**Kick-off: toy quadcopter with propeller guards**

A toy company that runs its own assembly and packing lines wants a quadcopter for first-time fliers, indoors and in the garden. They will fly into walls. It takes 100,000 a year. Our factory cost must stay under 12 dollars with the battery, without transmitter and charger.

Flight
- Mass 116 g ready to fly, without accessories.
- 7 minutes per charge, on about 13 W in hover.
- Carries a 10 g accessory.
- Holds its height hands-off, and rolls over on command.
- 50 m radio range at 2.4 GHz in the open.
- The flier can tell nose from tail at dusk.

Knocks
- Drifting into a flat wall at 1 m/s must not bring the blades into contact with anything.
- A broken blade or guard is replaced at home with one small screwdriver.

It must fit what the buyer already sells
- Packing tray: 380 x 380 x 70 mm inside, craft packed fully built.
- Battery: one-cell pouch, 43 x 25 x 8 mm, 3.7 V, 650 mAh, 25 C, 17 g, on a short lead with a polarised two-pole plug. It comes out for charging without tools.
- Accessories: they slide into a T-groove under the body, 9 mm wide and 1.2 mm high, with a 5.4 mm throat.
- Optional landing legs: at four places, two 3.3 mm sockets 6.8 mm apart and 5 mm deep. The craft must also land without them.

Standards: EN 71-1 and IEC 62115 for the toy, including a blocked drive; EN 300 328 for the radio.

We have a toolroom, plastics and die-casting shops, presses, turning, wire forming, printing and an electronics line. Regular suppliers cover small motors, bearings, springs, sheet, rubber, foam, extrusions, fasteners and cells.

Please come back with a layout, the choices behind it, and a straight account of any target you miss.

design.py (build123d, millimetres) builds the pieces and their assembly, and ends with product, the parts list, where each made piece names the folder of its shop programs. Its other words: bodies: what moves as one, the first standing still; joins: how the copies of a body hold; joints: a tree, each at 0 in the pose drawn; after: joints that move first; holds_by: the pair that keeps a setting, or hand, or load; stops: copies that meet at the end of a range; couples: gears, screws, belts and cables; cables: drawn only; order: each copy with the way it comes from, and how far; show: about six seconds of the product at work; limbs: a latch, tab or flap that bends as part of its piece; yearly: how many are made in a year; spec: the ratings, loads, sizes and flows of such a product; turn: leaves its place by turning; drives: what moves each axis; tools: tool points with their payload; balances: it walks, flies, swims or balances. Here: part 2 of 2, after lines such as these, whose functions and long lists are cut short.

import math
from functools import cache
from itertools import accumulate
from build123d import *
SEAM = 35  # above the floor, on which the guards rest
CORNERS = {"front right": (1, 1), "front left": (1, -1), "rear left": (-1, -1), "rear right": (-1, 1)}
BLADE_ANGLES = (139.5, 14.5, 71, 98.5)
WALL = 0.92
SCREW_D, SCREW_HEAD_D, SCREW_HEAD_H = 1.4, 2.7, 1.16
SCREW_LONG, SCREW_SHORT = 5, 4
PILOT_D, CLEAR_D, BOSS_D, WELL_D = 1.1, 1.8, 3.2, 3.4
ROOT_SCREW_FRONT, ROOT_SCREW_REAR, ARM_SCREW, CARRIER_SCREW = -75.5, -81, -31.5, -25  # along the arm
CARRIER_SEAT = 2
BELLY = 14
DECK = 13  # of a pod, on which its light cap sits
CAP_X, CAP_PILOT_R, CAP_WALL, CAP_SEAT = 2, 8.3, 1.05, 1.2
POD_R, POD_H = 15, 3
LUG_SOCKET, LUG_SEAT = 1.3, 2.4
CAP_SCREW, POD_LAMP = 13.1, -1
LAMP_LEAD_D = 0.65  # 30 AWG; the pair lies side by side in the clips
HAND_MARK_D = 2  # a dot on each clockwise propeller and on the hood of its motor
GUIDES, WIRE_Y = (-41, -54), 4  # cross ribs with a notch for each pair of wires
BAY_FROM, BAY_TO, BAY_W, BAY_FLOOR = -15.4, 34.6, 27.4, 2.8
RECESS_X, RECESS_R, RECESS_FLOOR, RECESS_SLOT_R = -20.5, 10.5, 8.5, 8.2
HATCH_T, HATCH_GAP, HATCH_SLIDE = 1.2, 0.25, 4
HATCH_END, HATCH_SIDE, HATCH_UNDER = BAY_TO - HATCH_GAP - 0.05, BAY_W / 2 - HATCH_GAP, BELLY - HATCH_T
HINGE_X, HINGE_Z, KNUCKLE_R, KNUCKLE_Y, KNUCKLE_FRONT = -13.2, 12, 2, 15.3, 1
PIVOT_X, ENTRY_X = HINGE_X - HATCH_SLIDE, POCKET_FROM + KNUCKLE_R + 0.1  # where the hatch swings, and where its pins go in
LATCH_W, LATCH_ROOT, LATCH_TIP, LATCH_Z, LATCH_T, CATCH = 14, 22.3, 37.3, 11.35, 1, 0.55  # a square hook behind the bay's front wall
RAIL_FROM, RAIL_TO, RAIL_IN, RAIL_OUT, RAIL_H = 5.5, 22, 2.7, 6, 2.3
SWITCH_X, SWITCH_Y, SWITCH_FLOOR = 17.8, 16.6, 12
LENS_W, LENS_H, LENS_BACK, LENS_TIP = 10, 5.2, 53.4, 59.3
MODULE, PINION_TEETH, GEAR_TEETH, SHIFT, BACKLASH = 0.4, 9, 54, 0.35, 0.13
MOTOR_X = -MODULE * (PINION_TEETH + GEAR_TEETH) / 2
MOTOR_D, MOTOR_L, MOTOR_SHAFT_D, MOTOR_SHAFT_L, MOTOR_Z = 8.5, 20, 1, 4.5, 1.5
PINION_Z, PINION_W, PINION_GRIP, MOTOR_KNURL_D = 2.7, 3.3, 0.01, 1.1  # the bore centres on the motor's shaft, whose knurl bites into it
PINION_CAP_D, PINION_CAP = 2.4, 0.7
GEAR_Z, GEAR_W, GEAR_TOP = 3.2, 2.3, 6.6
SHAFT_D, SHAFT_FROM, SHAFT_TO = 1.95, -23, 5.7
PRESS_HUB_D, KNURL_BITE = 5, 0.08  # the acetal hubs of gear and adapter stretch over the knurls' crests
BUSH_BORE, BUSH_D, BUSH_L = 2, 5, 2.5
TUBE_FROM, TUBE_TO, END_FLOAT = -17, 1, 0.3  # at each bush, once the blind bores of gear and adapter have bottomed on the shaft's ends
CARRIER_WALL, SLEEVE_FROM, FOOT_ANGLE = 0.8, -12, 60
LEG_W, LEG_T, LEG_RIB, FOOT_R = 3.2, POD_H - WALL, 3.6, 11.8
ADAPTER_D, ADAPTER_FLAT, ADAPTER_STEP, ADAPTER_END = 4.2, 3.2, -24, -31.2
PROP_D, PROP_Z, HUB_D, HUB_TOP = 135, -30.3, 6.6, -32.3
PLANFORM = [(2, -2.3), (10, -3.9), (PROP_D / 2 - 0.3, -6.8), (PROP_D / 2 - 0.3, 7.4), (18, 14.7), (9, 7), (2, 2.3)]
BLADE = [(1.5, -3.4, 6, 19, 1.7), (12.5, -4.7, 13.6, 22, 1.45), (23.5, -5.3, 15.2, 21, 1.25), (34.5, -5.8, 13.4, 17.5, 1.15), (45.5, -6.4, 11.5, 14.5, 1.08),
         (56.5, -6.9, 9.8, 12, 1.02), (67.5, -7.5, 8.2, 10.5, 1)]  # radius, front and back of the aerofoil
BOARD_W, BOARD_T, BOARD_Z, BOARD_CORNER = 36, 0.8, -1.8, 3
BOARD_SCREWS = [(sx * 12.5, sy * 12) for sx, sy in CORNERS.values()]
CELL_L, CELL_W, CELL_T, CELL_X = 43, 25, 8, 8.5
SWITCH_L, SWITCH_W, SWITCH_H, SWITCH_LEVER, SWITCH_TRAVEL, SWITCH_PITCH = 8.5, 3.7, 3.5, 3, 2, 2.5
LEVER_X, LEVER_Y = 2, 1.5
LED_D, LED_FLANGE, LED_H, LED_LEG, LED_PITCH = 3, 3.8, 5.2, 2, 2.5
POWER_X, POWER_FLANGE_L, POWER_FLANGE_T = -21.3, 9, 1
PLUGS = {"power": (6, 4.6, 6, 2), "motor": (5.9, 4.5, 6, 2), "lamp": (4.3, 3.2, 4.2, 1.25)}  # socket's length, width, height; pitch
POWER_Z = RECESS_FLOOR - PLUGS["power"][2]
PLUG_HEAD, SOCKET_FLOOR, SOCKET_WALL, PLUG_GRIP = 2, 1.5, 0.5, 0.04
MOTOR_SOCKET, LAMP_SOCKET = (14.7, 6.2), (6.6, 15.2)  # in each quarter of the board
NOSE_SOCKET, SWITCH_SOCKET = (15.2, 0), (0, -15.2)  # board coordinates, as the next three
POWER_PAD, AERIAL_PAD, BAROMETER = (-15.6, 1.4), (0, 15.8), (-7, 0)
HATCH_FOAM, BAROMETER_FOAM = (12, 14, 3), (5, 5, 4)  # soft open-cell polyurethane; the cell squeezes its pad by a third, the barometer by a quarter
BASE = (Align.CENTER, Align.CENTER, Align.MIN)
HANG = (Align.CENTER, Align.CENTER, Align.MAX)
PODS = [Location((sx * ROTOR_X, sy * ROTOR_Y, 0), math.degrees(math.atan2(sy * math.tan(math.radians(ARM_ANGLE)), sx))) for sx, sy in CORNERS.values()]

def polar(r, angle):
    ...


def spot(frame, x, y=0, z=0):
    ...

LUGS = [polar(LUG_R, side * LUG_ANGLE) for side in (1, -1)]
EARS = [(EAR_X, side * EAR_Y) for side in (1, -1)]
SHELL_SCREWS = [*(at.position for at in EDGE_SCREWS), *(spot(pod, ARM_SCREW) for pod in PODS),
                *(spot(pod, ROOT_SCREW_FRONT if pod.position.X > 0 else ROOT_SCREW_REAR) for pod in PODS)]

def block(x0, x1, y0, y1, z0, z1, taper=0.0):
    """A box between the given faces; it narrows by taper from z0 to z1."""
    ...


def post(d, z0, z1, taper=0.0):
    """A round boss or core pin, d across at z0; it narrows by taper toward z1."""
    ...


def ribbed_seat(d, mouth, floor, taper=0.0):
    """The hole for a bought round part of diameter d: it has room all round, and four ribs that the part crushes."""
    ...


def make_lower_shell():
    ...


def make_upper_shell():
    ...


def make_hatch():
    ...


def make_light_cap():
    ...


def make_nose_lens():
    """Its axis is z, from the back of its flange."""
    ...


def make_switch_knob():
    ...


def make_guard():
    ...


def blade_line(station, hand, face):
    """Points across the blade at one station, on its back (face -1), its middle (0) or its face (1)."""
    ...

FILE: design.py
def propeller(hand):
    """hand 1 turns anticlockwise in flight, seen from above, and hand -1 clockwise."""
    sections = []
    for station in BLADE:
        back, face = blade_line(station, hand, -1), blade_line(station, hand, 1)
        sections.append(Face(Wire([Edge.make_spline(back), Edge.make_line(back[-1], face[-1]), Edge.make_spline(face[::-1]), Edge.make_line(face[0], back[0])])))
    with BuildPart() as blade:
        loft(sections)
        with BuildSketch(Plane.XY.offset(PROP_Z - 6)) as plan:
            Polygon(*[(x, hand * y) for x, y in PLANFORM][::hand], align=None)
            fillet([v for v in plan.vertices() if v.X > 5], 2.5)
        extrude(amount=16, mode=Mode.INTERSECT)
        if hand < 0:
            with Locations(blade_line(BLADE[1], hand, -1)[2] + (0, 0, 0.3)):
                Sphere(HAND_MARK_D / 2)
    with BuildPart() as prop:
        with BuildSketch(Plane.XZ) as hub:
            Polygon((0, HUB_TOP), (HUB_D / 2 - 0.05, HUB_TOP), (HUB_D / 2, PROP_Z), (HUB_D / 2 - 0.1, ADAPTER_STEP), (0, ADAPTER_STEP), align=None)
            fillet(hub.vertices().group_by(Axis.Y)[0].sort_by(Axis.X)[-1], 0.6)
        revolve(axis=Axis.Z)
        with PolarLocations(0, 2):
            add(blade.part)
        with BuildSketch(Plane.XY.offset(ADAPTER_STEP)):
            Circle(ADAPTER_D / 2 + 0.1)
            Rectangle(ADAPTER_FLAT + 0.2, 6, mode=Mode.INTERSECT)
        extrude(amount=ADAPTER_END - ADAPTER_STEP, taper=0.6, mode=Mode.SUBTRACT)
        add([post(ADAPTER_D + 0.7, ADAPTER_STEP, ADAPTER_STEP - 0.8, 45), post(SCREW_D + 0.2, HUB_TOP - 1, ADAPTER_STEP)], mode=Mode.SUBTRACT)
    return prop.part


@cache
def make_propeller_ccw():
    return propeller(1)


@cache
def make_propeller_cw():
    return propeller(-1)


# ---------------------------------------------------------------- Drive, in pod coordinates
def involute_wheel(teeth, shift):
    """The outline of a 20 degree spur wheel, with a tooth on +x."""
    pitch, pressure = MODULE * teeth / 2, math.radians(20)
    base, root, tip = pitch * math.cos(pressure), pitch + MODULE * (shift - 1.4), pitch + MODULE * (shift + (0.85 if shift > 0 else 1))
    thick = MODULE * (math.pi / 2 + 2 * shift * math.tan(pressure)) - BACKLASH * teeth / (PINION_TEETH + GEAR_TEETH)

    def half(r):
        roll = math.acos(min(base / r, 1))
        return math.degrees(thick / 2 / pitch + math.tan(pressure) - pressure - math.tan(roll) + roll)

    start, step = max(base, root), 360 / teeth
    flank = [start, (start + tip) / 2, tip]
    with BuildSketch() as wheel:
        with BuildLine():
            for k in range(teeth):
                for side in (1, -1):
                    ThreePointArc(*[polar(r, k * step + side * half(r)) for r in flank])
                    if root < base:
                        Line(*[polar(r, k * step + side * half(base)) for r in (root, base)])
                Line(*[polar(tip, k * step + side * half(tip)) for side in (1, -1)])
                Line(polar(root, k * step + half(start)), polar(root, (k + 1) * step - half(start)))
        make_face()
    return wheel.sketch


@cache
def make_main_gear():
    outline = involute_wheel(GEAR_TEETH, -SHIFT)
    with BuildPart() as gear:
        with BuildSketch(Plane.XY.offset(GEAR_Z)):
            add(outline, rotation=180 / GEAR_TEETH)
        extrude(amount=GEAR_W)
        add(post(18.2, GEAR_Z + GEAR_W, GEAR_Z + 0.9, 3), mode=Mode.SUBTRACT)
        add([post(PRESS_HUB_D, GEAR_Z, TUBE_TO + END_FLOAT, 1), post(PRESS_HUB_D, GEAR_Z, GEAR_TOP, 1)])
        with PolarLocations(5.8, 5):
            add(post(4.5, GEAR_Z - 1, GEAR_TOP), mode=Mode.SUBTRACT)
        add([post(SHAFT_D - KNURL_BITE, 0, SHAFT_TO), post(SHAFT_D + 0.5, TUBE_TO + END_FLOAT, TUBE_TO + END_FLOAT + 0.4, 45)], mode=Mode.SUBTRACT)
    return gear.part


@cache
def make_pinion():
    outline = involute_wheel(PINION_TEETH, SHIFT)
    with BuildPart() as pinion:
        extrude(outline, amount=PINION_W)
        add(post(PINION_CAP_D, PINION_W, PINION_W + PINION_CAP))  # the blind bore bottoms on the motor's shaft
        add([post(MOTOR_SHAFT_D - PINION_GRIP, 0, MOTOR_Z + MOTOR_SHAFT_L - PINION_Z), post(MOTOR_SHAFT_D + 0.5, 0, 0.35, 45)], mode=Mode.SUBTRACT)
    return pinion.part


@cache
def make_rotor_shaft():
    """Knurled at both ends, for the gear and the adapter; the knurls' crests are ground with the journal, and pass the bushes."""
    with BuildPart() as shaft:
        add(post(SHAFT_D, SHAFT_FROM, SHAFT_TO))
        chamfer(shaft.edges().filter_by(GeomType.CIRCLE), 0.3)
    return shaft.part


@cache
def make_adapter():
    start = TUBE_FROM - END_FLOAT
    with BuildPart() as adapter:
        add(post(PRESS_HUB_D, ADAPTER_STEP, start, 0.6))
        with BuildSketch(Plane.XY.offset(ADAPTER_STEP)):  # two flats drive the propeller
            Circle(ADAPTER_D / 2)
            Rectangle(ADAPTER_FLAT, 6, mode=Mode.INTERSECT)
        extrude(amount=ADAPTER_END - ADAPTER_STEP, taper=0.6)
        chamfer(adapter.faces().sort_by(Axis.Z)[0].edges(), 0.3)
        add([post(SHAFT_D - KNURL_BITE, start, SHAFT_FROM), post(SHAFT_D + 0.5, start, start - 0.4, 45), post(PILOT_D, ADAPTER_END, ADAPTER_END + 5)], mode=Mode.SUBTRACT)
    return adapter.part


def sleeve_windows():
    """Cooling windows in the motor's sleeve."""
    with BuildPart() as windows:
        with BuildSketch(Plane.XZ):
            with Locations((MOTOR_X, SLEEVE_FROM / 2)):
                RectangleRounded(4.6, 7, 0.8)
        extrude(amount=30, both=True)
    return windows.part


@cache
def make_motor_carrier():
    sleeve, tube, plate = MOTOR_D + 2 * CARRIER_WALL, BUSH_D + 2 * CARRIER_WALL, TUBE_TO
    with BuildPart() as leg:  # a T section from tube to foot, for a fall on the propeller's hub
        add(block(0, POD_R, -LEG_W / 2, LEG_W / 2, 0, LEG_T))
        add(post(2 * (POD_R - WALL - 0.2), -1, 3), mode=Mode.INTERSECT)
        add(post(tube, -1, 3), mode=Mode.SUBTRACT)
        add(block(2, tube, -LEG_W / 2, LEG_W / 2, 0, plate))
        with BuildSketch(Plane.XZ):
            Polygon((2, 0), (2, -LEG_RIB), (5, -LEG_RIB), (FOOT_R - 0.4, -0.8), (FOOT_R - 0.4, 0), align=None)
        extrude(amount=0.5, both=True)
    with BuildPart() as carrier:
        add([post(tube + 0.5, 0, TUBE_FROM, 1), post(tube + 0.5, 0, plate)])
        with Locations((MOTOR_X, 0)):
            add([post(sleeve + 0.5, 0, SLEEVE_FROM, 0.9), post(sleeve + 0.5, 0, MOTOR_Z + 0.9, 12)])
        add(block(MOTOR_X, 0, -0.65, 0.65, 0, SLEEVE_FROM + 0.5, 1))
        add(block(CARRIER_SCREW, 0, -1.5, 1.5, 0, plate))
        with PolarLocations(0, 2, -FOOT_ANGLE, 4 * FOOT_ANGLE):
            add(leg.part)
        add(block(CARRIER_SCREW, MOTOR_X, -0.45, 0.45, 0, -2.5))
        with Locations((CARRIER_SCREW, 0)):
            add([post(BOSS_D, 0, CARRIER_SEAT), post(BOSS_D, 0, -2.8)])
            add(post(PILOT_D, -4, 3), mode=Mode.SUBTRACT)
        with Locations((MOTOR_X, 0)):  # seat for an 8.5 mm motor can, and a way through for its pinion
            add([ribbed_seat(MOTOR_D, SLEEVE_FROM, MOTOR_Z, 0.6), post(5.4, 0, 4)], mode=Mode.SUBTRACT)
        for z, way in ((TUBE_FROM, 1), (TUBE_TO, -1)):  # seats for 2 x 5 x 2.5 bushes
            add(ribbed_seat(BUSH_D, z, z + way * BUSH_L), mode=Mode.SUBTRACT)
        add(post(BUSH_D - 0.8, TUBE_FROM, TUBE_TO, 0.6), mode=Mode.SUBTRACT)
        add(sleeve_windows(), mode=Mode.SUBTRACT)
    return carrier.part


# ---------------------------------------------------------------- Board and foam
BOARD_HOLE_D = 1.7


@cache
def make_control_board():
    with BuildPart() as board:
        with BuildSketch():
            RectangleRounded(BOARD_W, BOARD_W, BOARD_CORNER)
            with Locations(*BOARD_SCREWS):
                Circle(BOARD_HOLE_D / 2, mode=Mode.SUBTRACT)
        extrude(amount=BOARD_T)
    return board.part


def foam(size):
    with BuildPart() as pad:
        with BuildSketch():
            RectangleRounded(*size[:2], 1)
        extrude(amount=size[2])
    return pad.part


def make_hatch_foam():
    return foam(HATCH_FOAM)


def make_barometer_foam():
    return foam(BAROMETER_FOAM)


# ---------------------------------------------------------------- Bought parts
def make_screw(length):
    with BuildPart() as screw:
        with BuildSketch(Plane.XZ) as half:
            Polygon((0, -length), (0.15, -length), (SCREW_D / 2, 0.8 * SCREW_D - length), (SCREW_D / 2, 0), (SCREW_HEAD_D / 2, 0),
                    (SCREW_HEAD_D / 2, SCREW_HEAD_H), (0, SCREW_HEAD_H), align=None)
            fillet(half.vertices().group_by(Axis.Y)[-1].sort_by(Axis.X)[-1], 0.5)
        revolve(axis=Axis.Z)
        with BuildSketch(Plane.XY.offset(SCREW_HEAD_H)):
            Rectangle(1.6, 0.4)
            Rectangle(0.4, 1.6)
        extrude(amount=-0.7, mode=Mode.SUBTRACT)
    return screw.part


def make_motor_can():
    with BuildPart() as can:
        Cylinder(MOTOR_D / 2, MOTOR_L, align=HANG)
        fillet(can.edges().group_by(Axis.Z)[-1], 0.4)
        add(post(3, 0, 0.5))
        add([post(MOTOR_D - 1, -MOTOR_L, 0.4 - MOTOR_L), post(MOTOR_SHAFT_D + 0.06, 2 - MOTOR_L, 1)], mode=Mode.SUBTRACT)
    return can.part


def make_motor_shaft():
    with BuildPart() as shaft:
        add(post(MOTOR_SHAFT_D, 3 - MOTOR_L, MOTOR_SHAFT_L))
        chamfer(shaft.edges().group_by(Axis.Z)[-1], 0.1)
        with BuildSketch(Plane.XY.offset(MOTOR_SHAFT_L - 2.4)):  # straight knurl
            with PolarLocations(MOTOR_KNURL_D / 2 - 0.1, 6):
                RegularPolygon(0.1, 3)
        extrude(amount=2)
    return shaft.part


def make_bush():
    with BuildPart() as bush:
        Cylinder(BUSH_D / 2, BUSH_L, align=BASE)
        Hole(BUSH_BORE / 2)
        chamfer(bush.edges().filter_by(GeomType.CIRCLE), 0.15)
    return bush.part


def make_lamp():
    with BuildPart() as lamp:
        Cylinder(LED_D / 2, LED_H, align=BASE)
        fillet(lamp.edges().group_by(Axis.Z)[-1], LED_D / 2 - 0.05)
        Cylinder(LED_FLANGE / 2, 1, align=BASE)
        with GridLocations(0, LED_PITCH, 1, 2):
            Box(0.5, 0.5, LED_LEG, align=HANG)
    return lamp.part


def make_cell():
    with BuildPart() as cell:
        Box(CELL_L, CELL_W, CELL_T, align=BASE)
        fillet(cell.edges().filter_by(Axis.X), 2)
        fillet(cell.faces().sort_by(Axis.X)[-1].edges(), 0.8)
    return cell.part


def make_switch_body():
    with BuildPart() as body:
        Box(SWITCH_L - 0.4, SWITCH_W - 0.4, SWITCH_H, align=BASE)
        with Locations((0, 0, SWITCH_H)):
            Box(SWITCH_L, SWITCH_W, SWITCH_H - 0.8, align=HANG)
            Box(LEVER_X + SWITCH_TRAVEL + 0.2, LEVER_Y + 0.2, 1, align=HANG, mode=Mode.SUBTRACT)
        with GridLocations(SWITCH_PITCH, 0, 3, 1):
            Box(0.6, 0.4, 3.2, align=HANG)
    return body.part


def make_switch_lever():
    with BuildPart() as lever:
        with Locations((-SWITCH_TRAVEL / 2, 0, SWITCH_H - 0.95)):
            Box(LEVER_X, LEVER_Y, SWITCH_LEVER + 0.95, align=BASE)
    return lever.part


def make_socket(kind):
    """A two-pin shrouded socket, with a slot for the plug's key; its pins and tails are left out"""
    length, width, height, _ = PLUGS[kind]
    with BuildPart() as socket:
        Box(length, width, height, align=BASE)
        with Locations((0, 0, SOCKET_FLOOR)):
            Box(length - 2 * SOCKET_WALL, width - 2 * SOCKET_WALL, height, align=BASE, mode=Mode.SUBTRACT)
        add(block(-0.6, 0.6, 0, width, SOCKET_FLOOR + 1, height), mode=Mode.SUBTRACT)
        if kind == "power":
            Box(POWER_FLANGE_L, width, POWER_FLANGE_T, align=BASE)
    return socket.part


def make_plug(kind):
    length, width, height, _ = PLUGS[kind]
    with BuildPart() as plug:
        with Locations((0, 0, SOCKET_FLOOR)):
            Box(length - 2 * SOCKET_WALL + PLUG_GRIP, width - 2 * SOCKET_WALL + PLUG_GRIP, height - SOCKET_FLOOR, align=BASE)
        chamfer(plug.faces().sort_by(Axis.Z)[0].edges(), 0.3)
        add(block(-0.5, 0.5, 0, width / 2, SOCKET_FLOOR + 1.2, height))
        with Locations((0, 0, height)):
            Box(length - 0.2, width - 0.2, PLUG_HEAD, align=BASE)
    return plug.part


# ---------------------------------------------------------------- Places
CRAFT, FLIP = Pos(0, 0, SEAM), Rot(180, 0, 0)
ARMS = [CRAFT * pod for pod in PODS]
MOTORS = [arm * Pos(MOTOR_X, 0, MOTOR_Z) for arm in ARMS]
HUBS = [CRAFT * Location(pod.position, angle) for pod, angle in zip(PODS, BLADE_ANGLES)]
LAMPS = [*(arm * Pos(POD_LAMP, 0, DECK) for arm in ARMS), CRAFT * Pos(LENS_BACK - 1, 0, 0) * Rot(0, 90, 0)]
BOARD = CRAFT * Pos(0, 0, BOARD_Z) * FLIP
SWITCH = CRAFT * Location((SWITCH_X, SWITCH_Y, SWITCH_FLOOR - WALL - SWITCH_H), 180)
POWER = CRAFT * Location((POWER_X, 0, POWER_Z), 90)
MOTOR_PLUGS = [BOARD * Location((sx * MOTOR_SOCKET[0], -sy * MOTOR_SOCKET[1], BOARD_T), -90 * sy) for sx, sy in CORNERS.values()]
LAMP_PLUGS = [*(BOARD * Location((sx * LAMP_SOCKET[0], -sy * LAMP_SOCKET[1], BOARD_T), 90 + 90 * sy) for sx, sy in CORNERS.values()),
              BOARD * Location((*NOSE_SOCKET, BOARD_T), -90), BOARD * Location((*SWITCH_SOCKET, BOARD_T), 180)]


# ---------------------------------------------------------------- Wiring
def way(frame, at, toward):
    """A point of a lead's way, and its heading there."""
    start = spot(frame, *at)
    return ["frame", [round(v, 2) for v in start], [round(v, 3) for v in (spot(frame, *(Vector(*at) + toward)) - start).normalized()]]


def plug_pins(frame, kind, order):
    """Where the two leads enter a plug, sorted along order."""
    _, _, height, pitch = PLUGS[kind]
    return sorted((way(frame, (side * pitch / 2, 0, height + PLUG_HEAD), (0, 0, -1)) for side in (1, -1)), key=lambda end: Vector(*end[1]).dot(Vector(*order)))


def lead(d, colour, *through):
    return {"d": d, "finish": f"{colour} pvc", "through": list(through)}


def arm_leads(k, sx, sy):
    """The motor's pair runs along one side of the arm, the lamp's pair along the other."""
    arm, side, leads = ARMS[k], sx * sy, []
    on_arm = lambda x, y, z, dx, dy, dz: way(arm, (x, side * y, z), (dx, side * dy, dz))
    in_hull = lambda x, y, z, dx, dy, dz: way(CRAFT, (sx * x, sy * y, z), (sx * dx, sy * dy, dz))
    rear = MOTOR_Z - MOTOR_L
    for n, (colour, pin) in enumerate(zip(("white", "black") if side > 0 else ("red", "blue"), plug_pins(MOTOR_PLUGS[k], "motor", (0, sy, 0)))):
        y, z = -0.9 * (1 - n) - 0.5, -0.9 * n
        leads.append(lead(0.8, colour, on_arm(MOTOR_X + 1, y, rear, -1, 0, -0.45), on_arm(-16, y, rear - 0.9, -1, 0, 0), on_arm(-19, y, rear + 2.1, 0, 0, 1),
                          on_arm(-18.8, y - 0.5, -5.2, 0, -0.1, 1), on_arm(-23.5, -3.2, z - 0.9, -1, -0.25, 0.15), on_arm(ARM_SCREW, -WIRE_Y, z, -1, 0, 0),
                          on_arm(-81, -WIRE_Y, z, -1, 0, 0), in_hull(22, 11 + 1.5 * n, -7, -0.2, -0.45, -1), in_hull(18, 6.6 + 2 * n, -14, -1, -0.4, 0), pin))
    for n, (colour, pin) in enumerate(zip(("green", "yellow") if side > 0 else ("yellow", "green"), plug_pins(LAMP_PLUGS[k], "lamp", (sx, 0, 0)))):
        y, z = 0.5 * (n - 0.5), 0.2 - 0.7 * n
        leads.append(lead(LAMP_LEAD_D, colour, on_arm(POD_LAMP, LED_PITCH * (n - 0.5), DECK - LED_LEG, 0, 0, -1), on_arm(POD_LAMP - 2.2, 2.6 * y, DECK - 4.2, -1, -y, 0),
                          on_arm(-6, y, 9.3, -1, 0, 0.25), on_arm(-10.3, y, 9.9, -1, 0, -0.25), on_arm(-15.7, y, 6.8, -1, 0, -1.5), on_arm(-18.8, y, 3.8, -1, 0, -0.3),
                          on_arm(-21.6, 2 + y, 2.3, -1, 0.9, -0.6), on_arm(CARRIER_SCREW - 1, WIRE_Y, z + 0.4, -1, 0, -0.2), on_arm(ARM_SCREW, WIRE_Y, z, -1, 0, 0),
                          on_arm(-81, WIRE_Y, z, -1, 0, 0), in_hull(13.5 + n, 18.6 - 0.5 * n, -6, -0.5, -0.35, -1), in_hull(9 + 1.2 * n, 16, -11.4, -1, -0.35, 0), pin))
    return leads


def hull_leads():
    """Battery, nose lamp, switch and aerial."""
    at = lambda x, y, z, *toward: way(CRAFT, (x, y, z), toward)
    top, bend, leads = RECESS_FLOOR + PLUG_HEAD, 3.7, []
    for n, (y, colour) in enumerate(((-1, "black"), (1, "red"))):
        leads.append(lead(1.2, colour, at(CELL_X - CELL_L / 2, 1.5 * y, 7.9, -0.8, 0, 1), at(POWER_X + 2 * bend, 1.5 * y, top, 0, 0, 1),
                          at(POWER_X + bend, 1.3 * y, top + bend, -1, 0, 0), plug_pins(POWER, "power", (0, 1, 0))[n]))
        leads.append(lead(1.2, colour, at(POWER_X, y, POWER_Z, 0, 0, -1), at(POWER_X - 2.1, y, -5, 0, 0, -1),
                          at((POWER_X - 2.1 + POWER_PAD[0]) / 2, 1.2 * y, -8.9, 1, 0, 0), at(POWER_PAD[0], POWER_PAD[1] * y, BOARD_Z - BOARD_T, 0, 0, 1)))
        leads.append(lead(0.5, ("red", "black")[n], at(LENS_BACK - 1 - LED_LEG, y * LED_PITCH / 2, 0, -1, 0, 0), at(30, 0.6 * y, -7, -1, 0, -0.45),
                          at(NOSE_SOCKET[0] + 3, 0.6 * y, -11.4, -1, 0, 0), plug_pins(LAMP_PLUGS[4], "lamp", (0, 1, 0))[n]))
        leads.append(lead(0.5, "orange", way(SWITCH, (-n * SWITCH_PITCH, 0, -3.2), (0, 0, -1)), at(19.5 + n, 15.5, -3, 0, -0.1, -1), at(13, 12.5 - n, -13, -1, -0.1, -0.1),
                          at(2.6 + 0.6 * y, 13.6 - 0.5 * n, -12, -1, 0.5, 0.3), plug_pins(LAMP_PLUGS[5], "lamp", (1, 0, 0))[n]))
    leads.append(lead(0.8, "white", way(BOARD, (*AERIAL_PAD, BOARD_T), (0, 0, 1)), at(-1, -11, -12.3, -0.1, 0.8, -0.5), at(-3, 8, -14, -0.1, 1, 0.1)))
    return leads


# ---------------------------------------------------------------- Product
def copies(name, count, first=1):
    return [f"{name}-{k}" for k in range(first, first + count)]


def made(folder, material, finish):
    return {"folder": folder, "material": material, "finish": finish}


def bought(name, material, finish, grams):
    return {"bought": name, "material": material, "finish": finish, "grams": grams}


def put(names, toward, travel=30):
    return {"put": names if isinstance(names, list) else [names], "from": toward, "travel": travel}


def drive_steps(k):
    return [{"group": f"motor {k}", "steps": [{"put": [f"Motor can-{k}", f"Motor shaft-{k}"]}, put(f"Pinion-{k}", BELOW, 8)]},
            {"group": f"gear {k}", "steps": [{"put": [f"Rotor shaft-{k}"]}, put(f"Main gear-{k}", BELOW, 8)]},
            {"group": f"drive {k}", "steps": [{"put": [f"Motor carrier-{k}"]}, put(f"Bush-{k}", BELOW, 6), put(f"Bush-{k + 4}", ABOVE, 6), put(f"@motor {k}", ABOVE),
                                              put(f"@gear {k}", BELOW), put(f"Propeller adapter-{k}", ABOVE, 10)]}]


BELOW, ABOVE = [0, 0, 1], [0, 0, -1]  # as it flies
BLUE, BLACK, WHITE = "#1f74e0 plastic", "#141417 plastic", "#ecebe8 plastic"
PROPELLERS = ["Black propeller CCW-1", "Black propeller CW-1", "White propeller CCW-1", "White propeller CW-1"]
POD_LAMPS, CAPS = copies("Blue lamp", 2) + copies("Red lamp", 2), copies("Front cap", 2) + copies("Rear cap", 2)
ROTORS = list(enumerate(CORNERS, 1))
MOTOR = "coreless motor 8.5 x 20, shaft 1 with a knurled end, 3.7 V, 46000 rpm"  # two of each sense, ordered with leads of 130 mm
SLIDE_SWITCH = "slide switch SPDT, 8.5 x 3.7, 2 mm travel, lever 3"
HATCH_OPEN, LATCH_BEND = 133, 3.7


def spin(turns):
    return {f"{name} rotor": -360 * turns * sx * sy for name, (sx, sy) in CORNERS.items()}


if __name__ == "__main__":
    long_screw, short_screw, bush, lamp = make_screw(SCREW_LONG), make_screw(SCREW_SHORT), make_bush(), make_lamp()
    can, spindle = make_motor_can(), make_motor_shaft()
    sockets, plugs = ({kind: make(kind) for kind in PLUGS} for make in (make_socket, make_plug))
    assembly = Compound(children=[
        CRAFT * make_lower_shell(),  # Lower shell-1
        CRAFT * FLIP * make_upper_shell(),  # Upper shell-1
        CRAFT * make_hatch(),  # Hatch-1
        CRAFT * Pos(CELL_X, 0, BELLY - HATCH_T - HATCH_FOAM[2]) * make_hatch_foam(),  # Hatch foam-1
        CRAFT * Pos(LENS_BACK, 0, 0) * Rot(0, 90, 0) * Rot(0, 0, 90) * make_nose_lens(),  # Nose lens-1
        *[arm * make_guard() for arm in ARMS],  # Guard
        *[arm * make_light_cap() for arm in ARMS[:2]],  # Front cap
        *[arm * make_light_cap() for arm in ARMS[2:]],  # Rear cap
        HUBS[0] * make_propeller_ccw(),  # Black propeller CCW-1
        HUBS[1] * make_propeller_cw(),  # Black propeller CW-1
        HUBS[2] * make_propeller_ccw(),  # White propeller CCW-1
        HUBS[3] * make_propeller_cw(),  # White propeller CW-1
        *[arm * make_motor_carrier() for arm in ARMS],  # Motor carrier
        *[at * can for at in MOTORS],  # Motor can
        *[at * spindle for at in MOTORS],  # Motor shaft
        *[arm * Pos(MOTOR_X, 0, PINION_Z) * make_pinion() for arm in ARMS],  # Pinion
        *[arm * make_main_gear() for arm in ARMS],  # Main gear
        *[arm * make_rotor_shaft() for arm in ARMS],  # Rotor shaft
        *[hub * make_adapter() for hub in HUBS],  # Propeller adapter
        *[arm * Pos(0, 0, z) * bush for z in (TUBE_TO - BUSH_L, TUBE_FROM) for arm in ARMS],  # Bush
        *[at * lamp for at in LAMPS[:2]],  # Blue lamp
        *[at * lamp for at in LAMPS[2:4]],  # Red lamp
        LAMPS[4] * lamp,  # White lamp-1
        BOARD * make_control_board(),  # Control board-1
        BOARD * Pos(*BAROMETER, BOARD_T) * make_barometer_foam(),  # Barometer foam-1
        *[at * sockets["motor"] for at in MOTOR_PLUGS],  # Motor socket
        *[at * plugs["motor"] for at in MOTOR_PLUGS],  # Motor plug
        *[at * sockets["lamp"] for at in LAMP_PLUGS],  # Small socket
        *[at * plugs["lamp"] for at in LAMP_PLUGS],  # Small plug
        POWER * sockets["power"],  # Battery socket-1
        POWER * plugs["power"],  # Battery plug-1
        CRAFT * Pos(CELL_X, 0, BAY_FLOOR) * make_cell(),  # Battery-1
        SWITCH * make_switch_body(),  # Switch body-1
        SWITCH * make_switch_lever(),  # Switch lever-1
        SWITCH * Pos(-SWITCH_TRAVEL / 2, 0, SWITCH_H + WALL + 0.3) * make_switch_knob(),  # Switch knob-1
        *[CRAFT * Pos(at.X, at.Y, WALL) * short_screw for at in SHELL_SCREWS],  # Shell screw
        *[arm * Pos(x, y, WALL) * short_screw for arm in ARMS for x, y in EARS],  # Pod screw
        *[arm * Pos(x, y, LUG_SEAT) * long_screw for arm in ARMS for x, y in LUGS],  # Guard screw
        *[arm * Pos(CARRIER_SCREW, 0, CARRIER_SEAT + WALL) * long_screw for arm in ARMS],  # Carrier screw
        *[arm * Pos(CAP_SCREW, 0, DECK + CAP_SEAT) * long_screw for arm in ARMS],  # Cap screw
        *[hub * Pos(0, 0, HUB_TOP) * FLIP * long_screw for hub in HUBS],  # Propeller screw
        *[BOARD * Pos(x, y, BOARD_T) * short_screw for x, y in BOARD_SCREWS],  # Board screw
    ])

product = {
    "name": "Toy quadcopter with propeller guards",
    "yearly": 100000,
    "pieces": {
        "Lower shell": made("lower_shell", "ABS", BLUE),
        "Upper shell": made("upper_shell", "ABS", BLACK),
        "Hatch": made("hatch", "ABS", BLUE),
        "Hatch foam": made("hatch_foam", "foam", "black foam"),
        "Nose lens": made("nose_lens", "PC", "clear"),
        "Guard": made("guard", "PP", BLACK),
        "Front cap": made("light_cap", "PC", "#4f9dff translucent plastic"),
        "Rear cap": made("light_cap", "PC", "#ff1f4b translucent plastic"),
        "Black propeller CCW": made("propeller_ccw", "PP", BLACK),
        "Black propeller CW": made("propeller_cw", "PP", BLACK),
        "White propeller CCW": made("propeller_ccw", "PP", WHITE),
        "White propeller CW": made("propeller_cw", "PP", WHITE),
        "Motor carrier": made("motor_carrier", "PA6", WHITE),
        "Pinion": made("pinion", "PA6", WHITE),
        "Main gear": made("main_gear", "acetal (POM)", WHITE),
        "Rotor shaft": made("rotor_shaft", "stainless steel 304", "steel"),
        "Propeller adapter": made("adapter", "acetal (POM)", WHITE),
        "Switch knob": made("switch_knob", "ABS", "#b4b8c4 plastic"),
        "Control board": made("control_board", "FR4", "green"),
        "Barometer foam": made("barometer_foam", "foam", "black foam"),
        "Motor can": bought(MOTOR, "steel, nickel plated", "nickel", 5.47),
        "Motor shaft": bought(MOTOR, "stainless steel", "steel", 0.18),
        "Bush": bought("sintered bronze bush 2 x 5 x 2.5", "sintered bronze, oil-soaked", "bronze", 0.27),
        "Blue lamp": bought("blue LED lamp 3 mm, 3 V 10 mA, legs cropped", "epoxy", "#3c8cff clear", 0.1),
        "Red lamp": bought("red LED lamp 3 mm, 2 V 10 mA, legs cropped", "epoxy", "#ff2038 clear", 0.1),
        "White lamp": bought("white LED lamp 3 mm, 3 V 20 mA, legs cropped", "epoxy", "clear", 0.1),
        "Motor socket": bought("JST PH header, 2 pins, 2 mm pitch, 2 A", "PA66", WHITE, 0.12),
        "Motor plug": bought("JST PH plug, 2 pins, 2 mm pitch, 2 A", "PA66", WHITE, 0.1),
        "Small socket": bought("PicoBlade header, 2 pins, 1.25 mm pitch, 1 A", "PA66", WHITE, 0.05),
        "Small plug": bought("PicoBlade plug, 2 pins, 1.25 mm pitch, 1 A", "PA66", WHITE, 0.04),
        "Battery socket": bought("polarised battery socket with a flange, 2 solid pins, 2 mm pitch, 9 A", "PA66", BLACK, 0.2),
        "Battery plug": bought("polarised battery plug, 2 poles, 2 mm pitch, 9 A", "PA66", BLACK, 0.2),
        "Battery": bought("lithium polymer pouch cell 802543, 3.7 V, 650 mAh, 25 C, with protection board and thermistor", "foil pouch, lithium polymer", "silver foil", 17),
        "Switch body": bought(SLIDE_SWITCH, "zinc steel", "zinc steel", 0.24),
        "Switch lever": bought(SLIDE_SWITCH, "pom", "black plastic", 0.04),
        **{f"{name} screw": {"bought": f"TAPPING {SCREW_D}x{SCREW_LONG}"} for name in ("Guard", "Carrier", "Cap", "Propeller")},
        **{f"{name} screw": {"bought": f"TAPPING {SCREW_D}x{SCREW_SHORT}"} for name in ("Shell", "Pod", "Board")},
    },

    "bodies": {
        "frame": ["Lower shell-1"],
        **{f"{name} rotor": [PROPELLERS[k - 1], f"Propeller screw-{k}", f"Propeller adapter-{k}", f"Rotor shaft-{k}", f"Main gear-{k}"] for k, name in ROTORS},
        **{f"{name} armature": [f"Motor shaft-{k}", f"Pinion-{k}"] for k, name in ROTORS},
        "hatch": ["Hatch-1", "Hatch foam-1"],
        "slider": ["Switch lever-1", "Switch knob-1"],
    },
    "joins": [
        *[[f"{a}-{k}", f"{b}-{k}", "press"] for k, _ in ROTORS for a, b in (("Motor can", "Motor carrier"), ("Pinion", "Motor shaft"), ("Main gear", "Rotor shaft"),
                                                                           ("Propeller adapter", "Rotor shaft"))],
        *[[f"Bush-{k + n}", f"Motor carrier-{k}", "press"] for k, _ in ROTORS for n in (0, 4)],
        *[[name, "Lower shell-1", "glue"] for name in (*POD_LAMPS, "Switch body-1")],
        *[[name, "Control board-1", "solder"] for name in copies("Motor socket", 4) + copies("Small socket", 6)],
        # plugs hold by their sprung contacts and pull out by hand
        *[[f"{kind} plug-{k}", f"{kind} socket-{k}", "press"] for kind, count in (("Motor", 4), ("Small", 6), ("Battery", 1)) for k in range(1, count + 1)],
        ["White lamp-1", "Nose lens-1", "glue"], ["Switch knob-1", "Switch lever-1", "press"],
        ["Hatch foam-1", "Hatch-1", "glue"], ["Barometer foam-1", "Upper shell-1", "glue"],  # the pads are sticky on that side only
        ["Battery-1", "Lower shell-1", "rests"],  # only while the hatch is open, when it lifts out; the shut hatch's foam clamps it
    ],
    "joints": [
        *[{"name": f"{name} rotor", "type": "hinge", "on": "frame", "moves": f"{name} rotor", "at": list(spot(ARMS[k - 1], 0, 0, TUBE_FROM / 2)), "axis": [0, 0, 1]} for k, name in ROTORS],
        *[{"name": f"{name} motor", "type": "hinge", "on": "frame", "moves": f"{name} armature", "at": list(MOTORS[k - 1].position), "axis": [0, 0, 1]} for k, name in ROTORS],
        {"name": "hatch", "type": "turn-slide", "on": "frame", "moves": "hatch", "at": [HINGE_X, 0, SEAM + HINGE_Z], "axis": [-1, 0, 0], "about": [0, -1, 0],
         "range": {"slide": [0, HATCH_SLIDE], "turn": [0, HATCH_OPEN]}, "after": {"latch": LATCH_BEND, "hatch.slide": HATCH_SLIDE}, "holds_by": ["Hatch-1", "Lower shell-1"]},
        {"name": "switch", "type": "slide", "on": "frame", "moves": "slider", "at": list(spot(SWITCH, 0, 0, SWITCH_H)), "axis": [1, 0, 0], "range": [-SWITCH_TRAVEL, 0],
         "holds_by": ["Switch lever-1", "Switch body-1"]},
    ],
    "limbs": [{"name": "latch", "of": "Hatch-1", "box": [[LATCH_ROOT, -HATCH_SIDE - 0.2, LATCH_Z - 0.2], [LATCH_TIP + 0.2, HATCH_SIDE + 0.2, BELLY + 1]],
               "at": [LATCH_ROOT, 0, SEAM + BELLY - HATCH_T / 2], "axis": [0, 1, 0], "range": [0, LATCH_BEND]}],
    "stops": [{"joint": joint, "at": at, "between": ["Hatch-1", "Lower shell-1"]} for joint, end in (("hatch.slide", HATCH_SLIDE), ("hatch.turn", HATCH_OPEN)) for at in (0, end)]
    + [{"joint": "switch", "at": at, "between": ["Switch lever-1", "Switch body-1"]} for at in (-SWITCH_TRAVEL, 0)],
    "couples": [{"follows": f"{name} motor", "drive": f"{name} rotor", "ratio": -GEAR_TEETH / PINION_TEETH, "between": [f"Pinion-{k}", f"Main gear-{k}"]} for k, name in ROTORS],
    # The motor gives 0.75 mN m/A; geared 6 to 1 that is 5 mN m at 1.4 A and 7 mN m at 1.9 A, and 6,000 rpm at 5 mN m with 3.7 V on its leads.
    # The craft hovers at 4,500 rpm and 3.4 mN m. A charged cell turns the propellers at 5,700 rpm, for 1.6 times its weight.
    "drives": [{"joint": f"{name} rotor", "by": [f"Motor can-{k}", f"Motor shaft-{k}"], "rated": 0.005, "peak": 0.007, "speed": 36000, "brake": False} for k, name in ROTORS],
    "tools": [{"on": "Hatch-1", "at": [(RAIL_FROM + RAIL_TO) / 2, 0, SEAM + BELLY + RAIL_H], "payload_kg": 0.01}],
    "balances": True,
    # Rail VBAT: the cell, 3.7 V, 3.5 A in hover and 7.6 A at most; its protection board, 22 AWG leads, battery plug, 10 A fuse F1.
    # The battery's socket is soldered by its own 22 AWG pair to the pads J1 on the bench, and goes into the shell from the inside with the board.
    # Rail VSW: VBAT through the 0.5 A fuse F2 and the slide switch (orange pair, J11), 0.1 A; it feeds the lamps and the regulator.
    # Rail +3V0: regulator U5, 30 mA; controller U1, radio U2 (white aerial wire), inertial sensor U3, barometer U4, all on the board.
    # Motors 1 to 4: 1.9 A each at full power, from VBAT by 28 AWG pairs and J2 to J5 (2 A), switched by MOSFETs Q1 to Q4 (5 A, 20 A in pulses) with flyback diodes.
    # Stall: a blocked motor (0.62 ohm) would draw 5.3 A. U1 reads a 20 milliohm shunt under each MOSFET in every pulse, holds each motor to 2 A
    # by its pulse width, and stops all four when one has stayed at that limit for 0.3 s, until the throttle is closed.
    # Lamps 1 to 5: 10 to 20 mA each from VSW by 30 AWG pairs (32 AWG to the nose) and J6 to J10, switched by Q5. There are no brakes, encoders or fans.
    # Pin 1 of J2 to J10 is plus. It takes a motor's red or white lead, and the lead of a lamp's anode: yellow in the pods, red in the nose.
    # Stop: with the switch off the controller has no supply, and the gates' pull-downs hold all four motors off.
    "cables": [*(wire for k, corner in enumerate(CORNERS.values()) for wire in arm_leads(k, *corner)), *hull_leads()],
    "order": [
        *(step for k, _ in ROTORS for step in drive_steps(k)),
        {"group": "board", "steps": [{"put": ["Control board-1"]}, put(copies("Motor socket", 4) + copies("Small socket", 6), ABOVE, 8)]},
        {"group": "canopy", "steps": [{"put": ["Upper shell-1"]}, put("Barometer foam-1", BELOW, 12)]},
        {"group": "nose", "steps": [{"put": ["Nose lens-1"]}, put("White lamp-1", [-1, 0, 0], 8)]},
        {"group": "lid", "steps": [{"put": ["Hatch-1"]}, put("Hatch foam-1", ABOVE, 12)]},
        {"put": ["Lower shell-1"]},
        put(POD_LAMPS, ABOVE), put(["Switch body-1", "Switch lever-1"], ABOVE), put("Switch knob-1", BELOW), put("@nose", ABOVE),
        *(put(f"@drive {k}", ABOVE) for k, _ in ROTORS), put(copies("Carrier screw", 4), BELOW),
        put("@board", ABOVE), put(copies("Board screw", 4), ABOVE), put("Battery socket-1", ABOVE, 8), put(copies("Motor plug", 4) + copies("Small plug", 6), ABOVE),
        put("@canopy", ABOVE, 40), put(copies("Shell screw", len(SHELL_SCREWS)), BELOW), put(copies("Pod screw", 8), BELOW),
        put(copies("Guard", 4), ABOVE, 40), put(copies("Guard screw", 8), BELOW), put(CAPS, BELOW), put(copies("Cap screw", 4), BELOW),
        put(PROPELLERS, ABOVE), put(copies("Propeller screw", 4), ABOVE),
        put("Battery-1", BELOW), put("Battery plug-1", BELOW),
        # at the slide's end the hatch is tilted up until its tabs are out of their notches, and so its pins snap through their necks
        {"put": ["@lid"], "path": [[-HATCH_SLIDE, 0, 0], [ENTRY_X - PIVOT_X, 0, 0], [0, 0, 20]]},
    ],
    "show": [
        {"move": {"latch": LATCH_BEND}, "seconds": 0.1}, {"move": {"hatch.slide": HATCH_SLIDE}, "seconds": 0.3}, {"move": {"hatch.turn": 100}, "seconds": 0.6},
        {"move": {"hatch.turn": 0}, "seconds": 0.6}, {"move": {"hatch.slide": 0}, "seconds": 0.3},
        {"move": {"latch": 0, "switch": -SWITCH_TRAVEL}, "seconds": 0.2}, {"move": {"switch": 0}, "seconds": 0.2}, {"light": True, "seconds": 0.4},
        {"move": spin(1), "seconds": 1}, {"move": spin(9), "seconds": 3, "steady": True},
    ],
    "spec": {"grams": 116, "size": [332, 342, None], "volts": 3.7, "watts": 13, "run_hours": 0.12},
}
